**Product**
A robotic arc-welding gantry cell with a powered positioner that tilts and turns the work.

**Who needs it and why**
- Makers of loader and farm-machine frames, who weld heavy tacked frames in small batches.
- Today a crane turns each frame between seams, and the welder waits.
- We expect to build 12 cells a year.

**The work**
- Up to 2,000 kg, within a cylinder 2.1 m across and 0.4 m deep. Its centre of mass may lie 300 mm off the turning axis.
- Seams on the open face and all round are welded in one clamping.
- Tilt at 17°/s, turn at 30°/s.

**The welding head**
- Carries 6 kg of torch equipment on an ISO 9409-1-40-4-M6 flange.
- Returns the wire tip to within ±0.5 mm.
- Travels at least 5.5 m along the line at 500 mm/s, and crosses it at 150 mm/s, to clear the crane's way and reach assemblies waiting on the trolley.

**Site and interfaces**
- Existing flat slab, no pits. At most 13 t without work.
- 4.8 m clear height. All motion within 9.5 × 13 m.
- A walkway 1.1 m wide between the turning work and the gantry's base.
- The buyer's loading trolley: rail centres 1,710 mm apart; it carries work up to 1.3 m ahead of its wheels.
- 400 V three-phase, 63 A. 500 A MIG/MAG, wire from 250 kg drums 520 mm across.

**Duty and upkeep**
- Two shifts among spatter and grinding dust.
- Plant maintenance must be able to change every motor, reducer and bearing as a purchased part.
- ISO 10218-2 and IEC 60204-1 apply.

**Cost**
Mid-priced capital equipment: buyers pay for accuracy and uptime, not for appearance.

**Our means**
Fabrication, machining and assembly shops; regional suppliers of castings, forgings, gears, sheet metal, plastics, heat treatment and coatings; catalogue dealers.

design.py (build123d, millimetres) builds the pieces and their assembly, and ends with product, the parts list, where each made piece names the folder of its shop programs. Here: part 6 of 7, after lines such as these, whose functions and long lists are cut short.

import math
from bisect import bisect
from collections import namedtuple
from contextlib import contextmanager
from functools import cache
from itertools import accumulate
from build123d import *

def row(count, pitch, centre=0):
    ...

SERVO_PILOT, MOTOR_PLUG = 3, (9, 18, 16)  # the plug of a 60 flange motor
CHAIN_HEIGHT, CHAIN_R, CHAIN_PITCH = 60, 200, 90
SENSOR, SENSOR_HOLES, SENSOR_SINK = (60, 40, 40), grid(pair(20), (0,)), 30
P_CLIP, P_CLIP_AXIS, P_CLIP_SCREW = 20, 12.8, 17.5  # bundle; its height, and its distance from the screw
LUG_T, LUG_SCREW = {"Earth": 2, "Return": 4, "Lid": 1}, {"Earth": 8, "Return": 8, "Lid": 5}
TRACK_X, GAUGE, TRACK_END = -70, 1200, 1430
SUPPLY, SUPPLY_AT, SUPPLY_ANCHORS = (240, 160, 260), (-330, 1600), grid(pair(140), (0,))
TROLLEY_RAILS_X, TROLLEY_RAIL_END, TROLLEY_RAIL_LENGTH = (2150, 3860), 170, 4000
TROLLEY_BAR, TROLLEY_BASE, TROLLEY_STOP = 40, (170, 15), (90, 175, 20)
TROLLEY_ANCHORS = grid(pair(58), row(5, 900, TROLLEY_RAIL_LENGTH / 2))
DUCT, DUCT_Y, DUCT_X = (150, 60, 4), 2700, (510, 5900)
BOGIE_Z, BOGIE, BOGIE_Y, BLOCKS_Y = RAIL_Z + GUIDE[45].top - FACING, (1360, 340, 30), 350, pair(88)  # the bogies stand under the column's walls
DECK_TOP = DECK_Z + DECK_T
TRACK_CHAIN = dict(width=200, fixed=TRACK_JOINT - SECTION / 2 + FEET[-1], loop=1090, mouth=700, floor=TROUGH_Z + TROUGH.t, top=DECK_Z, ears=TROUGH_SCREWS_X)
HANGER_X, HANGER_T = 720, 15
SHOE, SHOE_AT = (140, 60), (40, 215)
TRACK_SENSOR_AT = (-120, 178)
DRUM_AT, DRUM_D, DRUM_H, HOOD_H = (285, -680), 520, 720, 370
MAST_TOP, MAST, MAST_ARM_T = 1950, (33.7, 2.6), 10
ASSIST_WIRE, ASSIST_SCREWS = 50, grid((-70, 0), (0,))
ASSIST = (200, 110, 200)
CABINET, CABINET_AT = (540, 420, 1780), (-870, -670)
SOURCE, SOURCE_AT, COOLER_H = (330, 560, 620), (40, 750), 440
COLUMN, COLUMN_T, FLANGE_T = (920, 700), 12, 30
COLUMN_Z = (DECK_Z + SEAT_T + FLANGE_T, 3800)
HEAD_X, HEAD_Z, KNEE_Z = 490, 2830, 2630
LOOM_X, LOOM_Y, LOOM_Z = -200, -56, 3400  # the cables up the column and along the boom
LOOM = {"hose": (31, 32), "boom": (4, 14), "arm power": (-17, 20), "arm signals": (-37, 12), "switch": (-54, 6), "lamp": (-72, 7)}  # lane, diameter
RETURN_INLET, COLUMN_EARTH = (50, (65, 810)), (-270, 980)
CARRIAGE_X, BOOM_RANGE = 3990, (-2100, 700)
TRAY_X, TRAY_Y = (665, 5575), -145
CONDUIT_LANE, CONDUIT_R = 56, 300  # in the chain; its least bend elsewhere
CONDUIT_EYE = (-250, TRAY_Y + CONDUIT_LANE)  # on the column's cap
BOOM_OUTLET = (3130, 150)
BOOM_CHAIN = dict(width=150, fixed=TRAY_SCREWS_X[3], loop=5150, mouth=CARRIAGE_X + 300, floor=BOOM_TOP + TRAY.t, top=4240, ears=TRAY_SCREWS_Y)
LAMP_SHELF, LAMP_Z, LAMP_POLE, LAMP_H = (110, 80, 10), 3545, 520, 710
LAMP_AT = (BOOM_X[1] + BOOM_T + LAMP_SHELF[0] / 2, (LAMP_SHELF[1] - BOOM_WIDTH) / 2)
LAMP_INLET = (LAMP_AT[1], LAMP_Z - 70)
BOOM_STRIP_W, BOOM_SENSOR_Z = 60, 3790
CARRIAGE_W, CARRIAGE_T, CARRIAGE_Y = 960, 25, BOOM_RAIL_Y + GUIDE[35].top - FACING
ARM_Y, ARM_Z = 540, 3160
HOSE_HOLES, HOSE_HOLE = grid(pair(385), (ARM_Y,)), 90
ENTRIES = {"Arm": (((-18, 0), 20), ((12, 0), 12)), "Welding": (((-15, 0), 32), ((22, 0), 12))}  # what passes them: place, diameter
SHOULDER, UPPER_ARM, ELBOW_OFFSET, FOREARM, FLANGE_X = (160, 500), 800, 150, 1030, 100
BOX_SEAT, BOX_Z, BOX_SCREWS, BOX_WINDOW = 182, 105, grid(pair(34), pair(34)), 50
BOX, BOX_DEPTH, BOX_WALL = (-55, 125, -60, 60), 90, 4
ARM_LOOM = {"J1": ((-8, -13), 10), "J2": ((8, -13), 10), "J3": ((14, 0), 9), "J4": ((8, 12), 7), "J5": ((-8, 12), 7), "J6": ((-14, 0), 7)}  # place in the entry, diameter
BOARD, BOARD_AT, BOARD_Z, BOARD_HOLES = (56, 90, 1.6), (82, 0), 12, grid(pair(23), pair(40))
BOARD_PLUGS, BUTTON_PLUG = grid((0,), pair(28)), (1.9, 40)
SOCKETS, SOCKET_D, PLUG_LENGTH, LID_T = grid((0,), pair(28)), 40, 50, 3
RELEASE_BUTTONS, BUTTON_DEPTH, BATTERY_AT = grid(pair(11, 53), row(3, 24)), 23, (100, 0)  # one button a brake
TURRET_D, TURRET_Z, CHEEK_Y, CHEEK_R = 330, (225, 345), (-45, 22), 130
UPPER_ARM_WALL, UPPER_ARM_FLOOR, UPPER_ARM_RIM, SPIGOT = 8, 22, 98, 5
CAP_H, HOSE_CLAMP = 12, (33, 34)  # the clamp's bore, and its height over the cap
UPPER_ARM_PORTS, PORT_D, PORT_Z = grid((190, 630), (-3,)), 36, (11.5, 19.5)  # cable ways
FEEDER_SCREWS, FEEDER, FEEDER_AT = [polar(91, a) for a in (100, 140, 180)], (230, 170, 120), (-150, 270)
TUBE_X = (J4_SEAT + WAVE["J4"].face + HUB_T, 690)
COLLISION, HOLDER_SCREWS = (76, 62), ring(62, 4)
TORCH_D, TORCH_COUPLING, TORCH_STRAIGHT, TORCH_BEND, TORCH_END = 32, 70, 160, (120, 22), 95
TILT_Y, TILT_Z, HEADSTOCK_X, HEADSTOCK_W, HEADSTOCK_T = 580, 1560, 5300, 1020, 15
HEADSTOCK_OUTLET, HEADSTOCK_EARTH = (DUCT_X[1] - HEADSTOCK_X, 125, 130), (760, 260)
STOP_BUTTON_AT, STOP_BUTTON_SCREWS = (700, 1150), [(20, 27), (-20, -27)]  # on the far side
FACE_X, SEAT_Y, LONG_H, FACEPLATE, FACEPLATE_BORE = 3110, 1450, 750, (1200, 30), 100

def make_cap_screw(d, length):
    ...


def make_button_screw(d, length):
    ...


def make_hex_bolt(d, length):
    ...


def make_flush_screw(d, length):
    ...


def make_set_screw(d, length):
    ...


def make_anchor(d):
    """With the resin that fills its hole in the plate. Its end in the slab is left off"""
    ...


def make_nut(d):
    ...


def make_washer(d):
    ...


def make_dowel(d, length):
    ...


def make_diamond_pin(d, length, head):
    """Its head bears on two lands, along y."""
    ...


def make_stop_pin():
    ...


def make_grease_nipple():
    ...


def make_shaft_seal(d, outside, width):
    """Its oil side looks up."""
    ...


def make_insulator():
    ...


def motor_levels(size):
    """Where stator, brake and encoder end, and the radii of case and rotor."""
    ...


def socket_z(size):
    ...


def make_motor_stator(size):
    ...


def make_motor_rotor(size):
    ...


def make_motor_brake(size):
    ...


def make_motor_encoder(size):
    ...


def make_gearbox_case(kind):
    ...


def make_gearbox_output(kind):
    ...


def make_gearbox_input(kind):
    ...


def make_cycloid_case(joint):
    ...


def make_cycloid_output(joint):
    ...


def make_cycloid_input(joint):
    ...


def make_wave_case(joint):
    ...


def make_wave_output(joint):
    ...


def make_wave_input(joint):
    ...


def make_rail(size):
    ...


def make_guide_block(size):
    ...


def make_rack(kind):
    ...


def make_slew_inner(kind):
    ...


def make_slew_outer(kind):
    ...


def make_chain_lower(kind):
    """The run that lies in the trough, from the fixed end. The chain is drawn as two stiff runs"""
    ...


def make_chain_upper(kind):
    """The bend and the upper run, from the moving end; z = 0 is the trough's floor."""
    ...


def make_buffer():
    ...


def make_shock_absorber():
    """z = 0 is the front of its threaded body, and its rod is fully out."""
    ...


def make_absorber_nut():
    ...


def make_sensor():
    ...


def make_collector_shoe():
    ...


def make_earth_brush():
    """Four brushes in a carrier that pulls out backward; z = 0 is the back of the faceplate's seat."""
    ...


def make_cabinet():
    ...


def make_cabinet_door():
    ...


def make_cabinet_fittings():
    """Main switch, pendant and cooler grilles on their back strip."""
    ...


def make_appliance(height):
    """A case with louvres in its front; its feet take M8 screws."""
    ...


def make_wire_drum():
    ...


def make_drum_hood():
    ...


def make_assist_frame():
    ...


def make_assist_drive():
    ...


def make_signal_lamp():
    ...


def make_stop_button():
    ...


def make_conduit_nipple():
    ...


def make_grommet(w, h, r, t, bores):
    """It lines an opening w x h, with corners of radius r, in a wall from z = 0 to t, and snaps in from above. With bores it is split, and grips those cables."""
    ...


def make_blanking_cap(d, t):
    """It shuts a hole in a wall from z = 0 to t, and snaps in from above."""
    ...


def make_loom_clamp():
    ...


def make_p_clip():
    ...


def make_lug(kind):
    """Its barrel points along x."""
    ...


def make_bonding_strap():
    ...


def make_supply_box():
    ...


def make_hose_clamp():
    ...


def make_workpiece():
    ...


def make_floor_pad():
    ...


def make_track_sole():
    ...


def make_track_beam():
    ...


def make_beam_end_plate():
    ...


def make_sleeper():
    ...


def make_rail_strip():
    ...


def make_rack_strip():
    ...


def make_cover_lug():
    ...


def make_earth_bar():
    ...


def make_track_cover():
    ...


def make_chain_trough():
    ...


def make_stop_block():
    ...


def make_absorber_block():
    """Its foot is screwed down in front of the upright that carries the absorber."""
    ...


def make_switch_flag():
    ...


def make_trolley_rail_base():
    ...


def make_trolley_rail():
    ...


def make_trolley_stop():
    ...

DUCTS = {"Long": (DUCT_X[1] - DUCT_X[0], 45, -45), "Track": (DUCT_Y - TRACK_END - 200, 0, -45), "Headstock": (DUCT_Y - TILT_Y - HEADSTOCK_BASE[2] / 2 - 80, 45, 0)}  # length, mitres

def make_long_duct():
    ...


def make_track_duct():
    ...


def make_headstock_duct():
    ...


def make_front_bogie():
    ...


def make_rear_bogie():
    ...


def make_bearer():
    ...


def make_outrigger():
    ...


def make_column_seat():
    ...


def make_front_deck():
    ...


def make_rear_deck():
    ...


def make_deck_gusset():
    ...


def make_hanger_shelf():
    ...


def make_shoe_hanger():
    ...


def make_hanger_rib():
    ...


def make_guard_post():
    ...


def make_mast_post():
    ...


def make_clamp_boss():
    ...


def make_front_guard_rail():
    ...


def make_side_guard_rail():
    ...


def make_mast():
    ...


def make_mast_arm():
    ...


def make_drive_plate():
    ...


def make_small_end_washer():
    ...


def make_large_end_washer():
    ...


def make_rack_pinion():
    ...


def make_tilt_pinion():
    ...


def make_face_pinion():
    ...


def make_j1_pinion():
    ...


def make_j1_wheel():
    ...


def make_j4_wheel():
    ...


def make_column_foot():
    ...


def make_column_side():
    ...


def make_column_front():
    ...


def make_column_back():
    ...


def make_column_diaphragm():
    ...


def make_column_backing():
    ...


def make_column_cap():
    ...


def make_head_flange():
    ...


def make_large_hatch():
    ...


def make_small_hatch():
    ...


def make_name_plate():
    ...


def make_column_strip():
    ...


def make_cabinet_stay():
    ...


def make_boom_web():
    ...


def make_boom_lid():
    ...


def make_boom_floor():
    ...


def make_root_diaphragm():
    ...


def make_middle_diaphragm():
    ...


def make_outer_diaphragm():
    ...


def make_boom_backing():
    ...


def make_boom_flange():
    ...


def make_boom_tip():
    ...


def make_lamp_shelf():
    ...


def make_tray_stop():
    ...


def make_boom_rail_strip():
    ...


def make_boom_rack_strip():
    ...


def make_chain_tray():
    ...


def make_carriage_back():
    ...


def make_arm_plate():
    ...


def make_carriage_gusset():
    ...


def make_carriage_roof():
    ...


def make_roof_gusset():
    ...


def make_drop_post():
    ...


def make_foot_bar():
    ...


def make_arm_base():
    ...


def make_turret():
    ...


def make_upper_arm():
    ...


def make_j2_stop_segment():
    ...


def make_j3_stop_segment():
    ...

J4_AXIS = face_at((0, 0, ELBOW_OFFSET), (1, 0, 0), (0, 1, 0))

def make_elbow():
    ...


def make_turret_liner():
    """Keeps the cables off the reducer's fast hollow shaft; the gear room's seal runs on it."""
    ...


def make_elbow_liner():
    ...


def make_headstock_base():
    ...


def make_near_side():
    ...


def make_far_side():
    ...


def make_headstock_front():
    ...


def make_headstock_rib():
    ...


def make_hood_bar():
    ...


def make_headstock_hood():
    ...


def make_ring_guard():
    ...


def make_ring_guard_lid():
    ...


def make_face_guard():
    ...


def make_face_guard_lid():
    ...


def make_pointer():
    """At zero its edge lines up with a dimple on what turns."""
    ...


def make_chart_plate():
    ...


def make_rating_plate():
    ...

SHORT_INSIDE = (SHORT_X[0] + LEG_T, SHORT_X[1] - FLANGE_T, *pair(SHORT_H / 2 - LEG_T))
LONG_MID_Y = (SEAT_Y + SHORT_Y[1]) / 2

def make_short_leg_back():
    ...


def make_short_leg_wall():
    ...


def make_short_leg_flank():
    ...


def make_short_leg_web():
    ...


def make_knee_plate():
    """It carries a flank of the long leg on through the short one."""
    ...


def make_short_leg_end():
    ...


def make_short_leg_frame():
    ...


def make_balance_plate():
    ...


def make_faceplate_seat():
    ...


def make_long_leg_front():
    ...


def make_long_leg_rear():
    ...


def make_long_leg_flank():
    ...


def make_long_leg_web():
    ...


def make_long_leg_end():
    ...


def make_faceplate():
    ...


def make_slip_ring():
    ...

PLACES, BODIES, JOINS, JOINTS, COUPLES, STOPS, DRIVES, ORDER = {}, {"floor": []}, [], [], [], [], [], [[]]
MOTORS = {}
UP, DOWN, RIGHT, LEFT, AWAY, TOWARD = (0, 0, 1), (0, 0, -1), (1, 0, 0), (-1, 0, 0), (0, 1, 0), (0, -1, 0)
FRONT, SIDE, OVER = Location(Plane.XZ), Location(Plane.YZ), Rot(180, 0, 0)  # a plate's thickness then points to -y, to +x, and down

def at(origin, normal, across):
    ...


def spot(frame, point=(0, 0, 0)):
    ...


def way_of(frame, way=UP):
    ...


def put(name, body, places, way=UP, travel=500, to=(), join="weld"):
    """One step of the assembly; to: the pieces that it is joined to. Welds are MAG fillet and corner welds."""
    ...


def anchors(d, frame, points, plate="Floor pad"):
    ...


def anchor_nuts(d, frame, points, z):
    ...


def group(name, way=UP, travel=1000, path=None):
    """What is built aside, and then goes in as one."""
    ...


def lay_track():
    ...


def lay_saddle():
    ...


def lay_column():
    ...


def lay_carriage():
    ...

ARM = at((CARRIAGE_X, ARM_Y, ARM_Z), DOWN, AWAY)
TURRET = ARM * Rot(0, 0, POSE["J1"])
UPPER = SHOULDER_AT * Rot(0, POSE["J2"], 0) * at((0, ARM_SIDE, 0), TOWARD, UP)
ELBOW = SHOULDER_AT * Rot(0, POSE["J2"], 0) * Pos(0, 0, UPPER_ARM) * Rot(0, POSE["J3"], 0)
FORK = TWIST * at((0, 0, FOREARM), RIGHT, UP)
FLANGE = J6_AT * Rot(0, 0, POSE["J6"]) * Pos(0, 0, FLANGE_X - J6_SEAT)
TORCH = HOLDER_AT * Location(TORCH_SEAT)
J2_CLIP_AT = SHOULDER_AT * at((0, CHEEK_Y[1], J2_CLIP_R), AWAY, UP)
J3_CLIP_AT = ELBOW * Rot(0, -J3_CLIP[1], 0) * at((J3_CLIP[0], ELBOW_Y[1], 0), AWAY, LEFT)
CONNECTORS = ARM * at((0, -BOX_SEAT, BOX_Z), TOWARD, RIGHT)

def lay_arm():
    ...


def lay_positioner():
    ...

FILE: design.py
def lay_floor():
    for x in TROLLEY_RAILS_X:
        rail = Pos(x, TROLLEY_RAIL_END, 0) * Rot(0, 0, 180)
        with group(f"trolley rail at {x}", UP, 100):
            put("Trolley rail base", "floor", rail)
            put("Trolley rail", "floor", rail * Pos(0, TROLLEY_RAIL_LENGTH, TROLLEY_BASE[1] + TROLLEY_BAR / 2) * FRONT, to=["Trolley rail base"])
            put("Trolley stop", "floor", rail * Pos(0, 0, TROLLEY_BASE[1]) * FRONT, to=["Trolley rail base", "Trolley rail"])
        anchors(12, rail, TROLLEY_ANCHORS, "Trolley rail base")
        anchor_nuts(12, rail, TROLLEY_ANCHORS, TROLLEY_BASE[1])
    put("Supply box", "floor", Pos(*SUPPLY_AT))
    anchors(12, Pos(*SUPPLY_AT), SUPPLY_ANCHORS, "Supply box")
    anchor_nuts(12, Pos(*SUPPLY_AT), SUPPLY_ANCHORS, 8)
    put("Long duct", "floor", at((DUCT_X[0], DUCT_Y, DUCT[1]), RIGHT, TOWARD))
    put("Track duct", "floor", at((DUCT_X[0], DUCT_Y - DUCTS["Track"][0], DUCT[1]), AWAY, RIGHT), to=["Long duct"])
    put("Headstock duct", "floor", at((DUCT_X[1], DUCT_Y, DUCT[1]), TOWARD, LEFT), to=["Long duct"])


# ================================================================ cables
def via(body, *points, on=Location(), r=0):
    """Corners of a cable's way, on one body; r: the bend there, if it is not four diameters."""
    return [(body, Vector(*spot(on, point)), r) for point in points]


def strung(d, through, finish="black rubber"):
    """A cable that curves freely through its stations: body, point and heading."""
    return {"d": d, "finish": finish, "through": [[body, [round(v, 1) for v in point], [round(v, 3) for v in way]] for body, point, way in through]}


def station(body, on, point, heading):
    return body, spot(on, point), Vector(*way_of(on, heading)).normalized()


def cable(d, corners, finish="black rubber"):
    """Straight from corner to corner, with a bend at each."""
    legs = [b[1] - a[1] for a, b in zip(corners, corners[1:])]
    ways = [leg.normalized() for leg in legs]
    room = [leg.length * (0.95 if k in (0, len(legs) - 1) else 0.49) for k, leg in enumerate(legs)]
    through = [(corners[0][0], corners[0][1], ways[0])]
    for k, (body, point, r) in enumerate(corners[1:-1]):
        back = min(max((r or 4 * d) * math.tan(math.radians(ways[k].get_angle(ways[k + 1]) / 2)), d), room[k], room[k + 1])
        through += [(body, point - ways[k] * back, ways[k]), (body, point + ways[k + 1] * back, ways[k + 1])]
    return strung(d, [*through, (corners[-1][0], corners[-1][1], ways[-1])], finish)


def abreast(corners, u, v):
    """One cable of the loom whose middle runs through these corners; it starts u and v beside it, along the arm base's x and y."""
    ways = [(b[1] - a[1]).normalized() for a, b in zip(corners, corners[1:])]
    side = Vector(*spot(ARM, (u, v, 0))) - ARM.position
    own = [(corners[0][0], corners[0][1] + side, 0)]
    for (body, point, r), come, go in zip(corners[1:], ways, ways[1:] + ways[-1:]):
        side -= come * (side.dot(come + go) / come.dot(come + go))
        own.append((body, point + side, r))
        side -= go * side.dot(go)
    return own


def from_lug(name, number, body, run=40):
    """Out of a lug's barrel."""
    t = LUG_T[name]
    return via(body, (14 + 8 * t, 0, 2.5 * t + 0.5), (14 + 8 * t + run, 0, 2.5 * t + 0.5), on=PLACES[f"{name} lug"][number - 1])


def motor_cables(rotor, d, corners, side=0):
    """A hybrid cable to the power socket, and the encoder's lead from that socket. The smallest motors have one plug, whose cable leaves to this side."""
    (size, body, frame), (stator, brake, end, r, _) = MOTORS[rotor], motor_levels(MOTORS[rotor][0])
    power, signal = socket_z(size), (brake + end) / 2
    if side:
        return [cable(d, corners + via(body, *[(0.62 * size + MOTOR_PLUG[0] / 2, side * y, power) for y in (32, MOTOR_PLUG[1] / 2)], on=frame))]
    last = [(0.62 * size + 4 * d, 0, power), (0.62 * size, 0, power)]
    branch = [(0.62 * size, 0, power + 0.1 * size), (0.62 * size + 2.5 * d, 0, power + 0.1 * size), (0.62 * size + 2.5 * d, 0, signal), (1.1 * r, 0, signal)]
    return [cable(d, corners + via(body, *last, on=frame), "#e07b18 rubber" if size > 80 and body != "turret" else "black rubber"), cable(max(d // 2, 4), via(body, *branch, on=frame), "#2f8f4e rubber")]


SLACK = 2000  # the bend of a hose that hangs free
CABINET_BACK = CABINET_AT[1] + CABINET[1] / 2
LOW_LOOM, HIGH_LOOM = 785, 850
UNDER_BOGIE, CARRIAGE_LOOM = BOGIE_Z - 28, 4050  # the heights at which the cables leave the two chains
# The torch's cable hangs under the forearm, with slack for the whole travel of J4 to J6, and comes up beside the wrist: body, place and heading from the elbow
TORCH_LOOP = [("elbow", (200, 90, 470), (3, -1, 9)), ("elbow", (480, -10, 700), (3, -1, 0)), ("forearm", (760, -130, 280), (3, 0, -9))]
HOSE_LOOP = [(-640, -260, 390), (-500, 113, 225)]  # from the elbow: the hose pack's slack for the whole travel of J3
CONDUIT_LOOP = [(4610, -810, 2290), (4700, -920, 1660), (4560, -330, 1530)]  # the conduit sags behind the feeder, with slack for the whole travel of J1 to J3
LEAD_BESIDE = (0, -16, 0)  # the collision switch's lead is tied along it
LANE = {name: lane for name, (lane, _) in LOOM.items()}
EARTH, SIGNAL = "#8fb02a rubber", "#d8c020 rubber"


def from_cabinet(y, z):
    """Out of the cabinet's back, and toward the column's inlet."""
    return via("gantry", (-820 - y, CABINET_BACK, z), (-820 - y, y, z))

def into_the_trough(x):
    """Under the rear bogie, and through the energy chain."""
    low, bend, mouth = TRACK_CHAIN["floor"] + CHAIN_HEIGHT / 2, TRACK_CHAIN["loop"] + CHAIN_R, TRACK_CHAIN["mouth"]
    return via("gantry", (x, mouth - 160, UNDER_BOGIE), (x, mouth - 30, low + 2 * CHAIN_R)) + via("gantry", (x, bend, low + 2 * CHAIN_R), (x, bend, low), r=CHAIN_R)


def down_the_track(x, d):
    """On through the trough's inlet, and back on the floor under the sleepers."""
    inlet = TRACK_CHAIN["fixed"] - 350
    return into_the_trough(x) + via("floor", (x, inlet, TRACK_CHAIN["floor"] + CHAIN_HEIGHT / 2), (x, inlet, d / 2 + 1), r=100)


def under_the_saddle(x, y):
    return from_cabinet(y, LOW_LOOM) + via("gantry", (x, y, LOW_LOOM), (x, y, UNDER_BOGIE))


def through_the_duct(lane, d):
    """Under the floor duct, and in through the headstock's far side."""
    z, x, wall = d / 2 + 1, DUCT_X[1] + lane, TILT_Y + HEADSTOCK_W / 2
    return via("floor", (DUCT_X[0] - lane, DUCT_Y + lane, z), (x, DUCT_Y + lane, z), (x, wall + 170, z), (x, wall + 50, HEADSTOCK_OUTLET[1]), (x, wall - 220, HEADSTOCK_OUTLET[1]))


def to_the_headstock(x, y, lane, d):
    turn = TRACK_END + 80 + lane
    return under_the_saddle(x, y) + down_the_track(x, d) + via("floor", (x, turn, d / 2 + 1), (DUCT_X[0] - lane, turn, d / 2 + 1)) + through_the_duct(lane, d)


def through_the_cradle(lane, z, y):
    """Up the headstock, along the tilt axis, where it is free to twist, and round the knee at this y; z: its place in the bundle."""
    x, level = sum(SHORT_INSIDE[:2]) / 2, TILT_Z + z
    return via("floor", (DUCT_X[1] + lane, 800, 1250), (5650, TILT_Y, level), r=250) + via("cradle", (x, TILT_Y, level), (x, y, level), r=100)


def up_the_column(lane):
    return from_cabinet(LOOM_Y + lane, HIGH_LOOM) + via("gantry", (LOOM_X, LOOM_Y + lane, HIGH_LOOM))


def round_the_chain(lane):
    y, low, bend = TRAY_Y + lane, BOOM_CHAIN["floor"] + CHAIN_HEIGHT / 2, BOOM_CHAIN["loop"] + CHAIN_R
    return via("carriage", (bend, y, low), (bend, y, low + 2 * CHAIN_R), r=CHAIN_R)


def along_the_boom(lane, turn):
    """Through the boom and its energy chain, and down toward the window in the carriage's back; turn: the x of that corner, from the carriage's middle."""
    y, low, outlet = TRAY_Y + lane, BOOM_CHAIN["floor"] + CHAIN_HEIGHT / 2, BOOM_OUTLET[0] - 20
    return (via("gantry", (LOOM_X, LOOM_Y + lane, LOOM_Z), (outlet - 460, LOOM_Y + lane, LOOM_Z), (outlet - 220, y, LOOM_Z), (outlet, y, LOOM_Z), (outlet, y, low), r=100)
            + round_the_chain(lane) + via("carriage", (CARRIAGE_X + turn, y, low + 2 * CHAIN_R), (CARRIAGE_X + turn, 200, CARRIAGE_LOOM)))


def to_the_carriage(name, turn):
    return up_the_column(LANE[name]) + along_the_boom(LANE[name], turn)


def from_the_source(y, z, inlet_y, inlet_z):
    """From the welding source's side, round the track motor and toward the column's inlet."""
    x = -COLUMN[0] / 2 - 150
    return via("gantry", (SOURCE_AT[0] - SOURCE[0] / 2, y, z), (x, y, z), (x, inlet_y, inlet_z))


def floor_cables():
    box_y, inlet = SUPPLY_AT[1] - SUPPLY[1] / 2, TRACK_CHAIN["fixed"] - 350
    button = (HEADSTOCK_X + STOP_BUTTON_AT[0], TILT_Y + HEADSTOCK_W / 2 + 2.5, STOP_BUTTON_AT[1])
    inlet_y, inlet_z = RETURN_INLET[1]
    face_y, return_y = spot(MOTORS["faceplate master rotor"][2], (0, 0, socket_z(130)))[1], SEAT_Y + 110
    return [
        cable(26, under_the_saddle(-72, -150) + into_the_trough(-72) + via("floor", (-72, inlet + 70, TRACK_CHAIN["floor"] + CHAIN_HEIGHT / 2), (-72, inlet - 70, 14), (-72, inlet - 350, 14), (-290, inlet - 350, 14), (-290, 1400, 14), (-290, box_y, 30))),
        cable(10, from_the_source(530, 1150, 168, 800) + via("gantry", (-48, 168, 800), (-48, 130, UNDER_BOGIE)) + down_the_track(-48, 10) + via("floor", (-48, 1130, 6), (-240, 1420, 20), (-240, box_y, 30)), "#2d62b8 rubber"),
        *motor_cables("tilt master rotor", 16, to_the_headstock(-28, -122, 50, 16) + via("floor", (5800, TILT_Y - 130, 600))),
        *motor_cables("tilt slave rotor", 16, to_the_headstock(-6, -102, 32, 16) + via("floor", (5800, TILT_Y + 130, 600))),
        *motor_cables("faceplate master rotor", 14, to_the_headstock(16, -82, 15, 14) + through_the_cradle(15, 20, LONG_MID_Y + 50) + via("cradle", (3800, face_y, TILT_Z + 20))),
        *motor_cables("faceplate slave rotor", 14, to_the_headstock(36, -64, 0, 14) + through_the_cradle(0, -20, LONG_MID_Y + 50) + via("cradle", (3800, face_y, TILT_Z - 20))),
        cable(7, to_the_headstock(54, -48, -13, 7) + via("floor", (button[0], 980, button[2]), button), SIGNAL),
        cable(8, to_the_headstock(68, -34, -23, 8) + from_lug("Earth", 1, "floor", 90)[::-1], EARTH),
        cable(8, from_lug("Earth", 2, "floor") + via("floor", (-410, box_y - 60, 60), (-410, box_y, 60)), EARTH),
        cable(8, from_lug("Earth", 3, "gantry") + via("gantry", (-640, COLUMN_EARTH[0], 1060), (-640, CABINET_BACK, 1060)), EARTH),
        cable(18, from_lug("Return", 2, "floor", 124) + via("floor", (DUCT_X[0] + 39, TRACK_END + 110, 10)) + through_the_duct(-39, 18) + through_the_cradle(-39, 0, LONG_MID_Y)
              + via("cradle", (4700, LONG_MID_Y, TILT_Z), (3800, return_y + 40, TILT_Z), (3300, return_y, TILT_Z)) + from_lug("Return", 1, "cradle", 90)[::-1]),
        cable(18, from_the_source(690, 1150, 215, 795) + via("gantry", (150, 215, 795), (340, inlet_y + 8, inlet_z), (HANGER_X + 85, inlet_y + 8, inlet_z), (HANGER_X + 85, *SHOE_AT), (HANGER_X, *SHOE_AT))),
        cable(6, from_cabinet(-20, LOW_LOOM) + via("gantry", (200, -20, LOW_LOOM), (380, inlet_y - 12, inlet_z), (600, inlet_y - 12, inlet_z), (HANGER_X, -90, 720), (HANGER_X + 40, -90, 660),
                                                   (HANGER_X + 40, *TRACK_SENSOR_AT), (HANGER_X, *TRACK_SENSOR_AT)), SIGNAL)]


def gantry_cables():
    top, left, socket = CARRIAGE_LOOM, CARRIAGE_X + HOSE_HOLES[0][0], spot(MOTORS["track rotor"][2], (0, 0, socket_z(180)))[2]
    lamp, switch, (power, signals) = LOOM_Y + LANE["lamp"], (CARRIAGE_X - 240, CARRIAGE_Y - 20), (left + x for (x, _), _ in ENTRIES["Arm"])
    plugs = [spot(CONNECTORS, (x, y, BOX_DEPTH + LID_T + PLUG_LENGTH)) for x, y in SOCKETS]
    return [
        *motor_cables("track rotor", 16, via("gantry", (-690, CABINET_BACK, socket), (-690, 450, socket))),
        cable(20, via("gantry", (-720, CABINET_BACK, 1330), (-720, 800, 1330), (SOURCE_AT[0] - SOURCE[0] / 2, 800, 1330))),
        cable(9, via("gantry", (-680, CABINET_BACK, 1330), (-680, 760, 1330), (SOURCE_AT[0] - SOURCE[0] / 2, 760, 1330))),
        cable(6, via("gantry", (CABINET_AT[0] + CABINET[0] / 2, -560, 2000), (-400, -560, 1900), (0, DRUM_AT[1] + 20, 2050), (DRUM_AT[0] - ASSIST_WIRE + 8 - ASSIST[0] / 2, DRUM_AT[1] + 20, 2050), r=SLACK)),
        *motor_cables("boom rotor", 14, to_the_carriage("boom", -110) + via("carriage", (CARRIAGE_X - 110, 670, top), (CARRIAGE_X - 130, 670, 3750), (CARRIAGE_X - 130, 670, 3389))),
        cable(20, to_the_carriage("arm power", -160) + via("carriage", (CARRIAGE_X - 160, ARM_Y + 40, top), (power, ARM_Y, 3700), (power, *plugs[1][1:]), plugs[1])),
        cable(12, to_the_carriage("arm signals", -200) + via("carriage", (CARRIAGE_X - 200, ARM_Y - 50, top), (signals, ARM_Y, 3600), (signals, *plugs[0][1:]), plugs[0])),
        cable(6, to_the_carriage("switch", -240) + via("carriage", (*switch, top), (*switch, BOOM_SENSOR_Z), (CARRIAGE_X - SENSOR[0] / 2, switch[1], BOOM_SENSOR_Z)), SIGNAL),
        cable(7, up_the_column(LANE["lamp"]) + via("gantry", (LOOM_X, lamp, LOOM_Z - 60), (5000, lamp, LOOM_Z - 60), (5450, *LAMP_INLET), (LAMP_AT[0], *LAMP_INLET), (*LAMP_AT, LAMP_Z + 5)))]


def welding_hoses():
    """In the boom's chain the hose pack's lead and hoses lie side by side, each at ten diameters' radius or more; it is drawn round"""
    hose, wire = (CARRIAGE_X + HOSE_HOLES[1][0] + x for (x, _), _ in ENTRIES["Welding"])
    feeder, rear, mid = PLACES["Wire feeder case"][0], -FEEDER[0] / 2, FEEDER[2] / 2
    over_caps, lane, low, eye = UPPER_ARM_RIM + CAP_H + HOSE_CLAMP[1], CONDUIT_EYE[1], BOOM_CHAIN["floor"] + CHAIN_HEIGHT / 2, COLUMN_Z[1] + HOSE_CLAMP[1]
    hanging = lambda on: [station(body, on, point, heading) for body, point, heading in TORCH_LOOP]
    return [
        cable(32, from_the_source(610, 1200, 210, 845) + via("gantry", (-330, 210, 845), (LOOM_X, LOOM_Y + LANE["hose"], 1150)) + along_the_boom(LANE["hose"], -60)
              + via("carriage", (CARRIAGE_X - 60, ARM_Y - 20, CARRIAGE_LOOM), (hose, ARM_Y, 3520), (hose, ARM_Y, 3020)) + via("carriage", (4380, 560, 2500), r=SLACK)
              + via("turret", (4200, 60, 2480), (3800, 20, 2740), (3620, 330, 2820), r=SLACK) + via("upper arm", (-190, 0, over_caps), (UPPER_ARM + 340, 0, over_caps), on=UPPER, r=130)
              + via("elbow", *HOSE_LOOP, on=ELBOW, r=SLACK) + via("elbow", (rear, 45, mid), on=feeder)),
        cable(8, via("gantry", (*DRUM_AT, DECK_TOP + DRUM_H + HOOD_H + 30), (*DRUM_AT, MAST_TOP + 30)), "grey plastic"),
        # the wire's conduit, lined with rollers: in the open over the column, along the tray, and in wide loops to the feeder
        cable(12, via("gantry", (*DRUM_AT, MAST_TOP + MAST_ARM_T + ASSIST[2]), (*DRUM_AT, 2450), (-400, -480, 2900), (-1000, -280, 3250), (-850, lane, eye), r=SLACK)
              + via("gantry", (HEAD_X + 100, lane, eye), (1400, lane, low), r=CONDUIT_R) + round_the_chain(CONDUIT_LANE)
              + via("carriage", (CARRIAGE_X, lane, low + 2 * CHAIN_R), (CARRIAGE_X + 40, 720, 3990), (wire, ARM_Y, 3500), (wire, ARM_Y, 2900), r=CONDUIT_R)
              + via("turret", CONDUIT_LOOP[0], r=CONDUIT_R) + via("elbow", *CONDUIT_LOOP[1:], r=CONDUIT_R)
              + via("elbow", (rear - 150, 0, mid), (rear - 25, 0, mid), on=feeder, r=CONDUIT_R), "#4a4c52 rubber"),
        strung(19, [station("elbow", feeder, (30 - rear, 0, mid), RIGHT), *hanging(ELBOW), station("flange", TORCH, (0, 0, -TORCH_COUPLING), UP)]),
        strung(5, [station("elbow", feeder, (-rear, 0, mid - 35), RIGHT), *hanging(ELBOW * Pos(*LEAD_BESIDE)),
                   station("flange", FLANGE, (-85, 25, 0), UP), station("flange", FLANGE, (-COLLISION[0] / 2, 0, 50), RIGHT)], SIGNAL)]


def into_the_turret(joint):
    """From the connectors through the strain relief, the base and the hollow first axis."""
    a, b = ARM_LOOM[joint][0]
    return (via("carriage", (a / 2, SOCKETS[1][1] + b / 2, BOX_DEPTH - 11), (a, b, 25), on=CONNECTORS) + via("carriage", (a, -b, BOX_Z + b), on=ARM)
            + via("turret", (a, -b, TURRET_Z[1] + 45), on=ARM))


def into_the_elbow(joint, u, v):
    """On in a loom: a clip on the turret, a loop for the whole range of J2, the upper arm from port to port, a loop for J3, and a clip on the elbow.
    u and v: the cable's place in this loom. Its sleeve is left off"""
    (low, high), (a, b) = UPPER_ARM_PORTS, ARM_LOOM[joint][0]
    loom = (via("turret", (0, 0, TURRET_Z[1] + 90), (0, 0, 500), on=TURRET) + via("turret", (0, -140, P_CLIP_AXIS + 1), (0, 95, P_CLIP_AXIS + 1), on=J2_CLIP_AT, r=40)
            + via("turret", (270, 15, 730), (140, 5, 770), on=TURRET, r=60) + via("upper arm", (*low, -105), (*low, 50), (*high, 50), (*high, -110), on=UPPER, r=40)
            + via("elbow", (110, 45, -275), (-20, 58, -275), on=ELBOW, r=60) + via("elbow", (0, 110, P_CLIP_AXIS), (0, -20, P_CLIP_AXIS), on=J3_CLIP_AT, r=60))
    return into_the_turret(joint)[:-1] + via("turret", (a, -b, TURRET_Z[1] + 10), on=ARM) + abreast(loom, u, v)


def arm_cables():
    behind = lambda y, z: via("elbow", (-135, 58, -17), (-150 - z, y, 50), (-150 - z, y, ELBOW_OFFSET + z), on=ELBOW, r=50)
    forearm = lambda z, level: via("elbow", (60, 0, ELBOW_OFFSET + z), on=ELBOW) + via("forearm", (0, -z, TUBE_X[0] + 60), on=ELBOW * Location(J4_AXIS) * Rot(0, 0, 180)) + via("forearm", (-380, -22, level), (-295, -26, level), on=FORK)
    board, lid, (_, power) = PLACES["Brake board"][0], BOX_DEPTH - 11, SOCKETS[1]
    pins = [(x, BUTTON_PLUG[1]) for x in row(6, 3.81, BUTTON_PLUG[0])]
    return [
        *motor_cables("J1 rotor", 10, into_the_turret("J1") + via("turret", (-30, 110, 440), on=TURRET)),
        *motor_cables("J2 rotor", 10, into_the_turret("J2") + via("turret", (10, 120, 460), on=TURRET)),
        *motor_cables("J3 rotor", 9, into_the_elbow("J3", 5.2, 0) + via("elbow", (-135, 77, -15), (-120, 77, 150), (0, 77, 150), on=ELBOW, r=50)),
        *motor_cables("J4 rotor", 7, into_the_elbow("J4", 0, -6.2) + behind(10, 0)[:2] + via("elbow", (-150, -45, 250), on=ELBOW, r=70), -1),
        *motor_cables("J5 rotor", 7, into_the_elbow("J5", -6.2, 0) + behind(-12, 5) + forearm(5, 10) + via("forearm", (-242, -39, 28), (-212, -39, 28), on=FORK), 1),
        *motor_cables("J6 rotor", 7, into_the_elbow("J6", 0, 5.8) + behind(-24, -5) + forearm(-5, 0), -1),
        cable(4, from_lug("Lid", 1, "carriage", 14) + via("carriage", (-22, -45, 40), on=CONNECTORS) + from_lug("Lid", 2, "carriage", 13)[::-1], EARTH),
        cable(6, via("carriage", (6, power, lid), (14, power, 50), on=CONNECTORS) + via("carriage", (*BOARD_PLUGS[1], 35), (*BOARD_PLUGS[1], BOARD[2]), on=board)),
        cable(6, via("carriage", (*BOARD_PLUGS[0], BOARD[2]), (*BOARD_PLUGS[0], 30), on=board) + via("carriage", (-6, 8, 35), (-6, power - 3, lid), on=CONNECTORS)),
        cable(9, via("carriage", (-3, -power, lid), (-3, -power, 40), (-3, power, 40), (-3, power, lid), on=CONNECTORS), "#2f8f4e rubber"),
        cable(4, via("carriage", (BATTERY_AT[0], -12, BOX_DEPTH - 17), (BATTERY_AT[0], -12, 56), (5, -power, 56), (5, -power, lid), on=CONNECTORS), "#c0281e rubber"),
        *(cable(3, via("carriage", (*button, BOX_DEPTH + LID_T - BUTTON_DEPTH), (*button, 54), on=CONNECTORS) + via("carriage", (*pin, 28), (*pin, BOARD[2]), on=board), "#c0281e rubber") for button, pin in zip(RELEASE_BUTTONS, pins))]


def copies_of(*names):
    return [f"{name}-{k + 1}" for name in names for k in range(len(PLACES[name]))]


if __name__ == "__main__":
    for lay in (lay_floor, lay_positioner, lay_track, lay_saddle, lay_column, lay_carriage, lay_arm):
        lay()
    assembly = Compound(children=[
        *[place * make_trolley_rail_base() for place in PLACES["Trolley rail base"]],  # Trolley rail base
        *[place * make_trolley_rail() for place in PLACES["Trolley rail"]],  # Trolley rail
        *[place * make_trolley_stop() for place in PLACES["Trolley stop"]],  # Trolley stop
        *[place * make_anchor(12) for place in PLACES["Anchor M12"]],  # Anchor M12
        *[place * make_nut(12) for place in PLACES["Nut M12"]],  # Nut M12
        *[place * make_supply_box() for place in PLACES["Supply box"]],  # Supply box
        *[place * make_long_duct() for place in PLACES["Long duct"]],  # Long duct
        *[place * make_track_duct() for place in PLACES["Track duct"]],  # Track duct
        *[place * make_headstock_duct() for place in PLACES["Headstock duct"]],  # Headstock duct
        *[place * make_floor_pad() for place in PLACES["Floor pad"]],  # Floor pad
        *[place * make_anchor(20) for place in PLACES["Anchor M20"]],  # Anchor M20
        *[place * make_headstock_base() for place in PLACES["Headstock base"]],  # Headstock base
        *[place * make_headstock_front() for place in PLACES["Headstock front"]],  # Headstock front
        *[place * make_near_side() for place in PLACES["Near side"]],  # Near side
        *[place * make_far_side() for place in PLACES["Far side"]],  # Far side
        *[place * make_headstock_rib() for place in PLACES["Headstock rib"]],  # Headstock rib
        *[place * make_hood_bar() for place in PLACES["Hood bar"]],  # Hood bar
        *[place * make_ring_guard() for place in PLACES["Ring guard"]],  # Ring guard
        *[place * make_ring_guard_lid() for place in PLACES["Ring guard lid"]],  # Ring guard lid
        *[place * make_pointer() for place in PLACES["Pointer"]],  # Pointer
        *[place * make_grease_nipple() for place in PLACES["Grease nipple"]],  # Grease nipple
        *[place * make_nut(20) for place in PLACES["Nut M20"]],  # Nut M20
        *[place * make_grommet(180, 180, 0, 30, ()) for place in PLACES["Grommet 180x30"]],  # Grommet 180x30
        *[place * make_grommet(130, 130, 0, 15, ()) for place in PLACES["Grommet 130x15"]],  # Grommet 130x15
        *[place * make_grommet(15, 15, 0, 15, ()) for place in PLACES["Grommet 15x15"]],  # Grommet 15x15
        *[place * make_lug("Earth") for place in PLACES["Earth lug"]],  # Earth lug
        *[place * make_cap_screw(8, 12) for place in PLACES["Cap screw M8x12"]],  # Cap screw M8x12
        *[place * make_gearbox_case("Tilt") for place in PLACES["Tilt gearbox case"]],  # Tilt gearbox case
        *[place * make_gearbox_output("Tilt") for place in PLACES["Tilt gearbox output"]],  # Tilt gearbox output
        *[place * make_gearbox_input("Tilt") for place in PLACES["Tilt gearbox input"]],  # Tilt gearbox input
        *[place * make_tilt_pinion() for place in PLACES["Tilt pinion"]],  # Tilt pinion
        *[place * make_large_end_washer() for place in PLACES["Large end washer"]],  # Large end washer
        *[place * make_flush_screw(12, 30) for place in PLACES["Flush screw M12x30"]],  # Flush screw M12x30
        *[place * make_motor_stator(180) for place in PLACES["Motor 180 stator"]],  # Motor 180 stator
        *[place * make_motor_rotor(180) for place in PLACES["Motor 180 rotor"]],  # Motor 180 rotor
        *[place * make_motor_brake(180) for place in PLACES["Motor 180 brake"]],  # Motor 180 brake
        *[place * make_motor_encoder(180) for place in PLACES["Motor 180 encoder"]],  # Motor 180 encoder
        *[place * make_cap_screw(12, 35) for place in PLACES["Cap screw M12x35"]],  # Cap screw M12x35
        *[place * make_cap_screw(16, 55) for place in PLACES["Cap screw M16x55"]],  # Cap screw M16x55
        *[place * make_short_leg_back() for place in PLACES["Short leg back"]],  # Short leg back
        *[place * make_short_leg_flank() for place in PLACES["Short leg flank"]],  # Short leg flank
        *[place * make_short_leg_web() for place in PLACES["Short leg web"]],  # Short leg web
        *[place * make_short_leg_wall() for place in PLACES["Short leg wall"]],  # Short leg wall
        *[place * make_knee_plate() for place in PLACES["Knee plate"]],  # Knee plate
        *[place * make_short_leg_frame() for place in PLACES["Short leg frame"]],  # Short leg frame
        *[place * make_short_leg_end() for place in PLACES["Short leg end"]],  # Short leg end
        *[place * make_long_leg_rear() for place in PLACES["Long leg rear"]],  # Long leg rear
        *[place * make_long_leg_flank() for place in PLACES["Long leg flank"]],  # Long leg flank
        *[place * make_long_leg_web() for place in PLACES["Long leg web"]],  # Long leg web
        *[place * make_long_leg_end() for place in PLACES["Long leg end"]],  # Long leg end
        *[place * make_faceplate_seat() for place in PLACES["Faceplate seat"]],  # Faceplate seat
        *[place * make_long_leg_front() for place in PLACES["Long leg front"]],  # Long leg front
        *[place * make_face_guard() for place in PLACES["Face guard"]],  # Face guard
        *[place * make_face_guard_lid() for place in PLACES["Face guard lid"]],  # Face guard lid
        *[place * make_balance_plate() for place in PLACES["Balance plate"]],  # Balance plate
        *[place * make_hex_bolt(24, 50) for place in PLACES["Hex bolt M24x50"]],  # Hex bolt M24x50
        *[place * make_cap_screw(20, 50) for place in PLACES["Cap screw M20x50"]],  # Cap screw M20x50
        *[place * make_gearbox_case("Face") for place in PLACES["Face gearbox case"]],  # Face gearbox case
        *[place * make_gearbox_output("Face") for place in PLACES["Face gearbox output"]],  # Face gearbox output
        *[place * make_gearbox_input("Face") for place in PLACES["Face gearbox input"]],  # Face gearbox input
        *[place * make_face_pinion() for place in PLACES["Face pinion"]],  # Face pinion
        *[place * make_small_end_washer() for place in PLACES["Small end washer"]],  # Small end washer
        *[place * make_motor_stator(130) for place in PLACES["Motor 130 stator"]],  # Motor 130 stator
        *[place * make_motor_rotor(130) for place in PLACES["Motor 130 rotor"]],  # Motor 130 rotor
        *[place * make_motor_brake(130) for place in PLACES["Motor 130 brake"]],  # Motor 130 brake
        *[place * make_motor_encoder(130) for place in PLACES["Motor 130 encoder"]],  # Motor 130 encoder
        *[place * make_cap_screw(8, 25) for place in PLACES["Cap screw M8x25"]],  # Cap screw M8x25
        *[place * make_cap_screw(10, 45) for place in PLACES["Cap screw M10x45"]],  # Cap screw M10x45
        *[place * make_slew_inner("Face") for place in PLACES["Face inner ring"]],  # Face inner ring
        *[place * make_slew_outer("Face") for place in PLACES["Face gear ring"]],  # Face gear ring
        *[place * make_cap_screw(16, 65) for place in PLACES["Cap screw M16x65"]],  # Cap screw M16x65
        *[place * make_faceplate() for place in PLACES["Faceplate"]],  # Faceplate
        *[place * make_slip_ring() for place in PLACES["Slip ring"]],  # Slip ring
        *[place * make_flush_screw(6, 20) for place in PLACES["Flush screw M6x20"]],  # Flush screw M6x20
        *[place * make_cap_screw(16, 40) for place in PLACES["Cap screw M16x40"]],  # Cap screw M16x40
        *[place * make_earth_brush() for place in PLACES["Face earth brush"]],  # Face earth brush
        *[place * make_lug("Return") for place in PLACES["Return lug"]],  # Return lug
        *[place * make_small_hatch() for place in PLACES["Small hatch"]],  # Small hatch
        *[place * make_button_screw(8, 12) for place in PLACES["Button screw M8x12"]],  # Button screw M8x12
        *[place * make_slew_inner("Tilt") for place in PLACES["Tilt inner ring"]],  # Tilt inner ring
        *[place * make_slew_outer("Tilt") for place in PLACES["Tilt gear ring"]],  # Tilt gear ring
        *[place * make_cap_screw(20, 70) for place in PLACES["Cap screw M20x70"]],  # Cap screw M20x70
        *[place * make_cap_screw(20, 60) for place in PLACES["Cap screw M20x60"]],  # Cap screw M20x60
        *[place * make_headstock_hood() for place in PLACES["Headstock hood"]],  # Headstock hood
        *[place * make_button_screw(8, 16) for place in PLACES["Button screw M8x16"]],  # Button screw M8x16
        *[place * make_rating_plate() for place in PLACES["Rating plate"]],  # Rating plate
        *[place * make_button_screw(6, 12) for place in PLACES["Button screw M6x12"]],  # Button screw M6x12
        *[place * make_chart_plate() for place in PLACES["Chart plate"]],  # Chart plate
        *[place * make_blanking_cap(30, 15) for place in PLACES["Blanking cap 30"]],  # Blanking cap 30
        *[place * make_stop_button() for place in PLACES["Stop button"]],  # Stop button
        *[place * make_cap_screw(4, 8) for place in PLACES["Cap screw M4x8"]],  # Cap screw M4x8
        *[place * make_workpiece() for place in PLACES["Workpiece"]],  # Workpiece
        *[place * make_track_sole() for place in PLACES["Track sole"]],  # Track sole
        *[place * make_track_beam() for place in PLACES["Track beam"]],  # Track beam
        *[place * make_beam_end_plate() for place in PLACES["Beam end plate"]],  # Beam end plate
        *[place * make_sleeper() for place in PLACES["Sleeper"]],  # Sleeper
        *[place * make_rail_strip() for place in PLACES["Rail strip"]],  # Rail strip
        *[place * make_rack_strip() for place in PLACES["Rack strip"]],  # Rack strip
        *[place * make_cover_lug() for place in PLACES["Cover lug"]],  # Cover lug
        *[place * make_switch_flag() for place in PLACES["Switch flag"]],  # Switch flag
        *[place * make_hex_bolt(20, 40) for place in PLACES["Hex bolt M20x40"]],  # Hex bolt M20x40
        *[place * make_insulator() for place in PLACES["Insulator"]],  # Insulator
        *[place * make_earth_bar() for place in PLACES["Earth bar"]],  # Earth bar
        *[place * make_button_screw(8, 20) for place in PLACES["Button screw M8x20"]],  # Button screw M8x20
        *[place * make_hex_bolt(20, 65) for place in PLACES["Hex bolt M20x65"]],  # Hex bolt M20x65
        *[place * make_bonding_strap() for place in PLACES["Bonding strap"]],  # Bonding strap
        *[place * make_rail(45) for place in PLACES["Rail 45"]],  # Rail 45
        *[place * make_rack("Track") for place in PLACES["Track rack"]],  # Track rack
        *[place * make_cap_screw(8, 35) for place in PLACES["Cap screw M8x35"]],  # Cap screw M8x35
        *[place * make_dowel(8, 40) for place in PLACES["Dowel 8x40"]],  # Dowel 8x40
        *[place * make_chain_trough() for place in PLACES["Chain trough"]],  # Chain trough
        *[place * make_button_screw(6, 8) for place in PLACES["Button screw M6x8"]],  # Button screw M6x8
        *[place * make_grommet(200, 150, 30, 2, ()) for place in PLACES["Grommet 200x150x2"]],  # Grommet 200x150x2
        *[place * make_chain_lower("Track") for place in PLACES["Track chain lower run"]],  # Track chain lower run
        *[place * make_guide_block(45) for place in PLACES["Guide block 45"]],  # Guide block 45
        *[place * make_absorber_block() for place in PLACES["Absorber block"]],  # Absorber block
        *[place * make_shock_absorber() for place in PLACES["Shock absorber"]],  # Shock absorber
        *[place * make_absorber_nut() for place in PLACES["Absorber nut"]],  # Absorber nut
        *[place * make_stop_block() for place in PLACES["Stop block"]],  # Stop block
        *[place * make_buffer() for place in PLACES["Buffer"]],  # Buffer
        *[place * make_cap_screw(12, 60) for place in PLACES["Cap screw M12x60"]],  # Cap screw M12x60
        *[place * make_front_bogie() for place in PLACES["Front bogie"]],  # Front bogie
        *[place * make_rear_bogie() for place in PLACES["Rear bogie"]],  # Rear bogie
        *[place * make_bearer() for place in PLACES["Bearer"]],  # Bearer
        *[place * make_outrigger() for place in PLACES["Outrigger"]],  # Outrigger
        *[place * make_column_seat() for place in PLACES["Column seat"]],  # Column seat
        *[place * make_hanger_shelf() for place in PLACES["Hanger shelf"]],  # Hanger shelf
        *[place * make_shoe_hanger() for place in PLACES["Shoe hanger"]],  # Shoe hanger
        *[place * make_hanger_rib() for place in PLACES["Hanger rib"]],  # Hanger rib
        *[place * make_sensor() for place in PLACES["Limit switch"]],  # Limit switch
        *[place * make_cap_screw(5, 40) for place in PLACES["Cap screw M5x40"]],  # Cap screw M5x40
        *[place * make_cap_screw(12, 45) for place in PLACES["Cap screw M12x45"]],  # Cap screw M12x45
        *[place * make_drive_plate() for place in PLACES["Drive plate"]],  # Drive plate
        *[place * make_gearbox_case("Track") for place in PLACES["Track gearbox case"]],  # Track gearbox case
        *[place * make_gearbox_output("Track") for place in PLACES["Track gearbox output"]],  # Track gearbox output
        *[place * make_gearbox_input("Track") for place in PLACES["Track gearbox input"]],  # Track gearbox input
        *[place * make_rack_pinion() for place in PLACES["Rack pinion"]],  # Rack pinion
        *[place * make_cap_screw(10, 35) for place in PLACES["Cap screw M10x35"]],  # Cap screw M10x35
        *[place * make_washer(12) for place in PLACES["Washer M12"]],  # Washer M12
        *[place * make_collector_shoe() for place in PLACES["Collector shoe"]],  # Collector shoe
        *[place * make_cap_screw(8, 30) for place in PLACES["Cap screw M8x30"]],  # Cap screw M8x30
        *[place * make_front_deck() for place in PLACES["Front deck"]],  # Front deck
        *[place * make_deck_gusset() for place in PLACES["Deck gusset"]],  # Deck gusset
        *[place * make_mast_post() for place in PLACES["Mast post"]],  # Mast post
        *[place * make_clamp_boss() for place in PLACES["Clamp boss"]],  # Clamp boss
        *[place * make_guard_post() for place in PLACES["Guard post"]],  # Guard post
        *[place * make_front_guard_rail() for place in PLACES["Front guard rail"]],  # Front guard rail
        *[place * make_side_guard_rail() for place in PLACES["Side guard rail"]],  # Side guard rail
        *[place * make_cabinet() for place in PLACES["Controller case"]],  # Controller case
        *[place * make_cabinet_door() for place in PLACES["Controller door"]],  # Controller door
        *[place * make_cabinet_fittings() for place in PLACES["Controller fittings"]],  # Controller fittings
        *[place * make_hex_bolt(12, 35) for place in PLACES["Hex bolt M12x35"]],  # Hex bolt M12x35
        *[place * make_flush_screw(12, 35) for place in PLACES["Flush screw M12x35"]],  # Flush screw M12x35
        *[place * make_rear_deck() for place in PLACES["Rear deck"]],  # Rear deck
        *[place * make_appliance(440) for place in PLACES["Cooler"]],  # Cooler
        *[place * make_appliance(620) for place in PLACES["Welding source"]],  # Welding source
        *[place * make_chain_upper("Track") for place in PLACES["Track chain upper run"]],  # Track chain upper run
        *[place * make_button_screw(8, 35) for place in PLACES["Button screw M8x35"]],  # Button screw M8x35
        *[place * make_track_cover() for place in PLACES["Track cover"]],  # Track cover
        *[place * make_column_side() for place in PLACES["Column side"]],  # Column side
        *[place * make_column_back() for place in PLACES["Column back"]],  # Column back
        *[place * make_column_front() for place in PLACES["Column front"]],  # Column front
        *[place * make_column_backing() for place in PLACES["Column backing"]],  # Column backing
        *[place * make_column_diaphragm() for place in PLACES["Column diaphragm"]],  # Column diaphragm
        *[place * make_column_foot() for place in PLACES["Column foot"]],  # Column foot
        *[place * make_head_flange() for place in PLACES["Head flange"]],  # Head flange
        *[place * make_column_cap() for place in PLACES["Column cap"]],  # Column cap
        *[place * make_cabinet_stay() for place in PLACES["Cabinet stay"]],  # Cabinet stay
        *[place * make_column_strip() for place in PLACES["Column strip"]],  # Column strip
        *[place * make_hex_bolt(24, 55) for place in PLACES["Hex bolt M24x55"]],  # Hex bolt M24x55
        *[place * make_cap_screw(12, 20) for place in PLACES["Cap screw M12x20"]],  # Cap screw M12x20
        *[place * make_name_plate() for place in PLACES["Name plate"]],  # Name plate
        *[place * make_hose_clamp() for place in PLACES["Hose clamp"]],  # Hose clamp
        *[place * make_cap_screw(6, 20) for place in PLACES["Cap screw M6x20"]],  # Cap screw M6x20
        *[place * make_boom_web() for place in PLACES["Boom web"]],  # Boom web
        *[place * make_boom_lid() for place in PLACES["Boom lid"]],  # Boom lid
        *[place * make_boom_floor() for place in PLACES["Boom floor"]],  # Boom floor

        *[place * make_boom_backing() for place in PLACES["Boom backing"]],  # Boom backing
        *[place * make_root_diaphragm() for place in PLACES["Root diaphragm"]],  # Root diaphragm
        *[place * make_middle_diaphragm() for place in PLACES["Middle diaphragm"]],  # Middle diaphragm
        *[place * make_outer_diaphragm() for place in PLACES["Outer diaphragm"]],  # Outer diaphragm
        *[place * make_boom_flange() for place in PLACES["Boom flange"]],  # Boom flange
        *[place * make_boom_tip() for place in PLACES["Boom tip"]],  # Boom tip
        *[place * make_boom_rail_strip() for place in PLACES["Boom rail strip"]],  # Boom rail strip
        *[place * make_boom_rack_strip() for place in PLACES["Boom rack strip"]],  # Boom rack strip
        *[place * make_tray_stop() for place in PLACES["Tray stop"]],  # Tray stop
        *[place * make_lamp_shelf() for place in PLACES["Lamp shelf"]],  # Lamp shelf
        *[place * make_dowel(20, 40) for place in PLACES["Dowel 20x40"]],  # Dowel 20x40
        *[place * make_diamond_pin(20, 40, 20) for place in PLACES["Diamond pin 20x40"]],  # Diamond pin 20x40
        *[place * make_hex_bolt(24, 60) for place in PLACES["Hex bolt M24x60"]],  # Hex bolt M24x60
        *[place * make_loom_clamp() for place in PLACES["Loom clamp"]],  # Loom clamp
        *[place * make_cap_screw(8, 40) for place in PLACES["Cap screw M8x40"]],  # Cap screw M8x40
        *[place * make_grommet(240, 140, 40, 12, ()) for place in PLACES["Grommet 240x140x12"]],  # Grommet 240x140x12
        *[place * make_grommet(120, 120, 40, 12, ()) for place in PLACES["Grommet 120x12"]],  # Grommet 120x12
        *[place * make_grommet(50, 50, 0, 12, ()) for place in PLACES["Grommet 50x12"]],  # Grommet 50x12
        *[place * make_large_hatch() for place in PLACES["Large hatch"]],  # Large hatch
        *[place * make_wire_drum() for place in PLACES["Wire drum"]],  # Wire drum
        *[place * make_drum_hood() for place in PLACES["Drum hood"]],  # Drum hood
        *[place * make_mast() for place in PLACES["Mast"]],  # Mast
        *[place * make_mast_arm() for place in PLACES["Mast arm"]],  # Mast arm
        *[place * make_assist_frame() for place in PLACES["Assist feeder frame"]],  # Assist feeder frame
        *[place * make_assist_drive() for place in PLACES["Assist feeder drive"]],  # Assist feeder drive
        *[place * make_conduit_nipple() for place in PLACES["Conduit nipple"]],  # Conduit nipple
        *[place * make_cap_screw(8, 20) for place in PLACES["Cap screw M8x20"]],  # Cap screw M8x20
        *[place * make_rail(35) for place in PLACES["Rail 35"]],  # Rail 35
        *[place * make_rack("Boom") for place in PLACES["Boom rack"]],  # Boom rack
        *[place * make_guide_block(35) for place in PLACES["Guide block 35"]],  # Guide block 35
        *[place * make_chain_tray() for place in PLACES["Chain tray"]],  # Chain tray
        *[place * make_button_screw(6, 10) for place in PLACES["Button screw M6x10"]],  # Button screw M6x10
        *[place * make_grommet(150, 150, 0, 12, ()) for place in PLACES["Grommet 150x12"]],  # Grommet 150x12
        *[place * make_chain_lower("Boom") for place in PLACES["Boom chain lower run"]],  # Boom chain lower run
        *[place * make_button_screw(6, 16) for place in PLACES["Button screw M6x16"]],  # Button screw M6x16
        *[place * make_arm_plate() for place in PLACES["Arm plate"]],  # Arm plate
        *[place * make_carriage_back() for place in PLACES["Carriage back"]],  # Carriage back
        *[place * make_carriage_gusset() for place in PLACES["Carriage gusset"]],  # Carriage gusset
        *[place * make_carriage_roof() for place in PLACES["Carriage roof"]],  # Carriage roof
        *[place * make_roof_gusset() for place in PLACES["Roof gusset"]],  # Roof gusset
        *[place * make_drop_post() for place in PLACES["Drop post"]],  # Drop post
        *[place * make_foot_bar() for place in PLACES["Foot bar"]],  # Foot bar
        *[place * make_grommet(90, 90, 0, 25, ENTRIES["Arm"]) for place in PLACES["Arm cable entry"]],  # Arm cable entry
        *[place * make_grommet(90, 90, 0, 25, ENTRIES["Welding"]) for place in PLACES["Welding cable entry"]],  # Welding cable entry
        *[place * make_chain_upper("Boom") for place in PLACES["Boom chain upper run"]],  # Boom chain upper run
        *[place * make_cap_screw(10, 40) for place in PLACES["Cap screw M10x40"]],  # Cap screw M10x40
        *[place * make_grommet(15, 15, 0, 10, ()) for place in PLACES["Grommet 15x10"]],  # Grommet 15x10
        *[place * make_signal_lamp() for place in PLACES["Signal lamp"]],  # Signal lamp
        *[place * make_cap_screw(5, 16) for place in PLACES["Cap screw M5x16"]],  # Cap screw M5x16
        *[place * make_gearbox_case("Small") for place in PLACES["Small gearbox case"]],  # Small gearbox case
        *[place * make_gearbox_output("Small") for place in PLACES["Small gearbox output"]],  # Small gearbox output
        *[place * make_gearbox_input("Small") for place in PLACES["Small gearbox input"]],  # Small gearbox input
        *[place * make_turret() for place in PLACES["Turret"]],  # Turret
        *[place * make_turret_liner() for place in PLACES["Turret liner"]],  # Turret liner
        *[place * make_cycloid_case("J1") for place in PLACES["J1 reducer case"]],  # J1 reducer case
        *[place * make_cycloid_output("J1") for place in PLACES["J1 reducer output"]],  # J1 reducer output
        *[place * make_cycloid_input("J1") for place in PLACES["J1 reducer input"]],  # J1 reducer input
        *[place * make_j1_wheel() for place in PLACES["J1 wheel"]],  # J1 wheel
        *[place * make_cap_screw(5, 25) for place in PLACES["Cap screw M5x25"]],  # Cap screw M5x25
        *[place * make_j1_pinion() for place in PLACES["J1 pinion"]],  # J1 pinion
        *[place * make_set_screw(5, 6) for place in PLACES["Set screw M5x6"]],  # Set screw M5x6
        *[place * make_cycloid_case("J2") for place in PLACES["J2 reducer case"]],  # J2 reducer case
        *[place * make_cycloid_output("J2") for place in PLACES["J2 reducer output"]],  # J2 reducer output
        *[place * make_cycloid_input("J2") for place in PLACES["J2 reducer input"]],  # J2 reducer input
        *[place * make_j2_stop_segment() for place in PLACES["J2 stop segment"]],  # J2 stop segment
        *[place * make_cap_screw(10, 55) for place in PLACES["Cap screw M10x55"]],  # Cap screw M10x55
        *[place * make_p_clip() for place in PLACES["P-clip"]],  # P-clip
        *[place * make_washer(6) for place in PLACES["Washer M6"]],  # Washer M6
        *[place * make_cap_screw(6, 12) for place in PLACES["Cap screw M6x12"]],  # Cap screw M6x12
        *[place * make_arm_base() for place in PLACES["Arm base"]],  # Arm base
        *[place * make_shaft_seal(55, 80, 8) for place in PLACES["J1 seal"]],  # J1 seal
        *[place * make_stop_pin() for place in PLACES["Stop pin"]],  # Stop pin
        *[place * make_cap_screw(12, 40) for place in PLACES["Cap screw M12x40"]],  # Cap screw M12x40
        *[place * make_dowel(12, 32) for place in PLACES["Dowel 12x32"]],  # Dowel 12x32
        *[place * make_diamond_pin(12, 32, 14) for place in PLACES["Diamond pin 12x32"]],  # Diamond pin 12x32
        *[place * make_upper_arm() for place in PLACES["Upper arm"]],  # Upper arm
        *[place * make_grommet(36, 36, 0, 8.0, ()) for place in PLACES["Grommet 36x8"]],  # Grommet 36x8
        *[place * make_elbow() for place in PLACES["Elbow"]],  # Elbow
        *[place * make_cycloid_case("J3") for place in PLACES["J3 reducer case"]],  # J3 reducer case
        *[place * make_cycloid_output("J3") for place in PLACES["J3 reducer output"]],  # J3 reducer output
        *[place * make_cycloid_input("J3") for place in PLACES["J3 reducer input"]],  # J3 reducer input
        *[place * make_j3_stop_segment() for place in PLACES["J3 stop segment"]],  # J3 stop segment
        *[place * make_cap_screw(8, 45) for place in PLACES["Cap screw M8x45"]],  # Cap screw M8x45
        *[place * make_motor_stator(80) for place in PLACES["Motor 80 stator"]],  # Motor 80 stator
        *[place * make_motor_rotor(80) for place in PLACES["Motor 80 rotor"]],  # Motor 80 rotor
        *[place * make_motor_brake(80) for place in PLACES["Motor 80 brake"]],  # Motor 80 brake
        *[place * make_motor_encoder(80) for place in PLACES["Motor 80 encoder"]],  # Motor 80 encoder
        *[place * make_wave_case("J4") for place in PLACES["J4 reducer case"]],  # J4 reducer case
        *[place * make_wave_output("J4") for place in PLACES["J4 reducer output"]],  # J4 reducer output
        *[place * make_wave_input("J4") for place in PLACES["J4 reducer input"]],  # J4 reducer input
        *[place * make_j4_wheel() for place in PLACES["J4 wheel"]],  # J4 wheel
        *[place * make_cap_screw(4, 30) for place in PLACES["Cap screw M4x30"]],  # Cap screw M4x30
        *[place * make_cap_screw(5, 22) for place in PLACES["Cap screw M5x22"]],  # Cap screw M5x22
        *[place * make_elbow_liner() for place in PLACES["Elbow liner"]],  # Elbow liner
        *[place * make_motor_stator(60) for place in PLACES["Motor 60 stator"]],  # Motor 60 stator
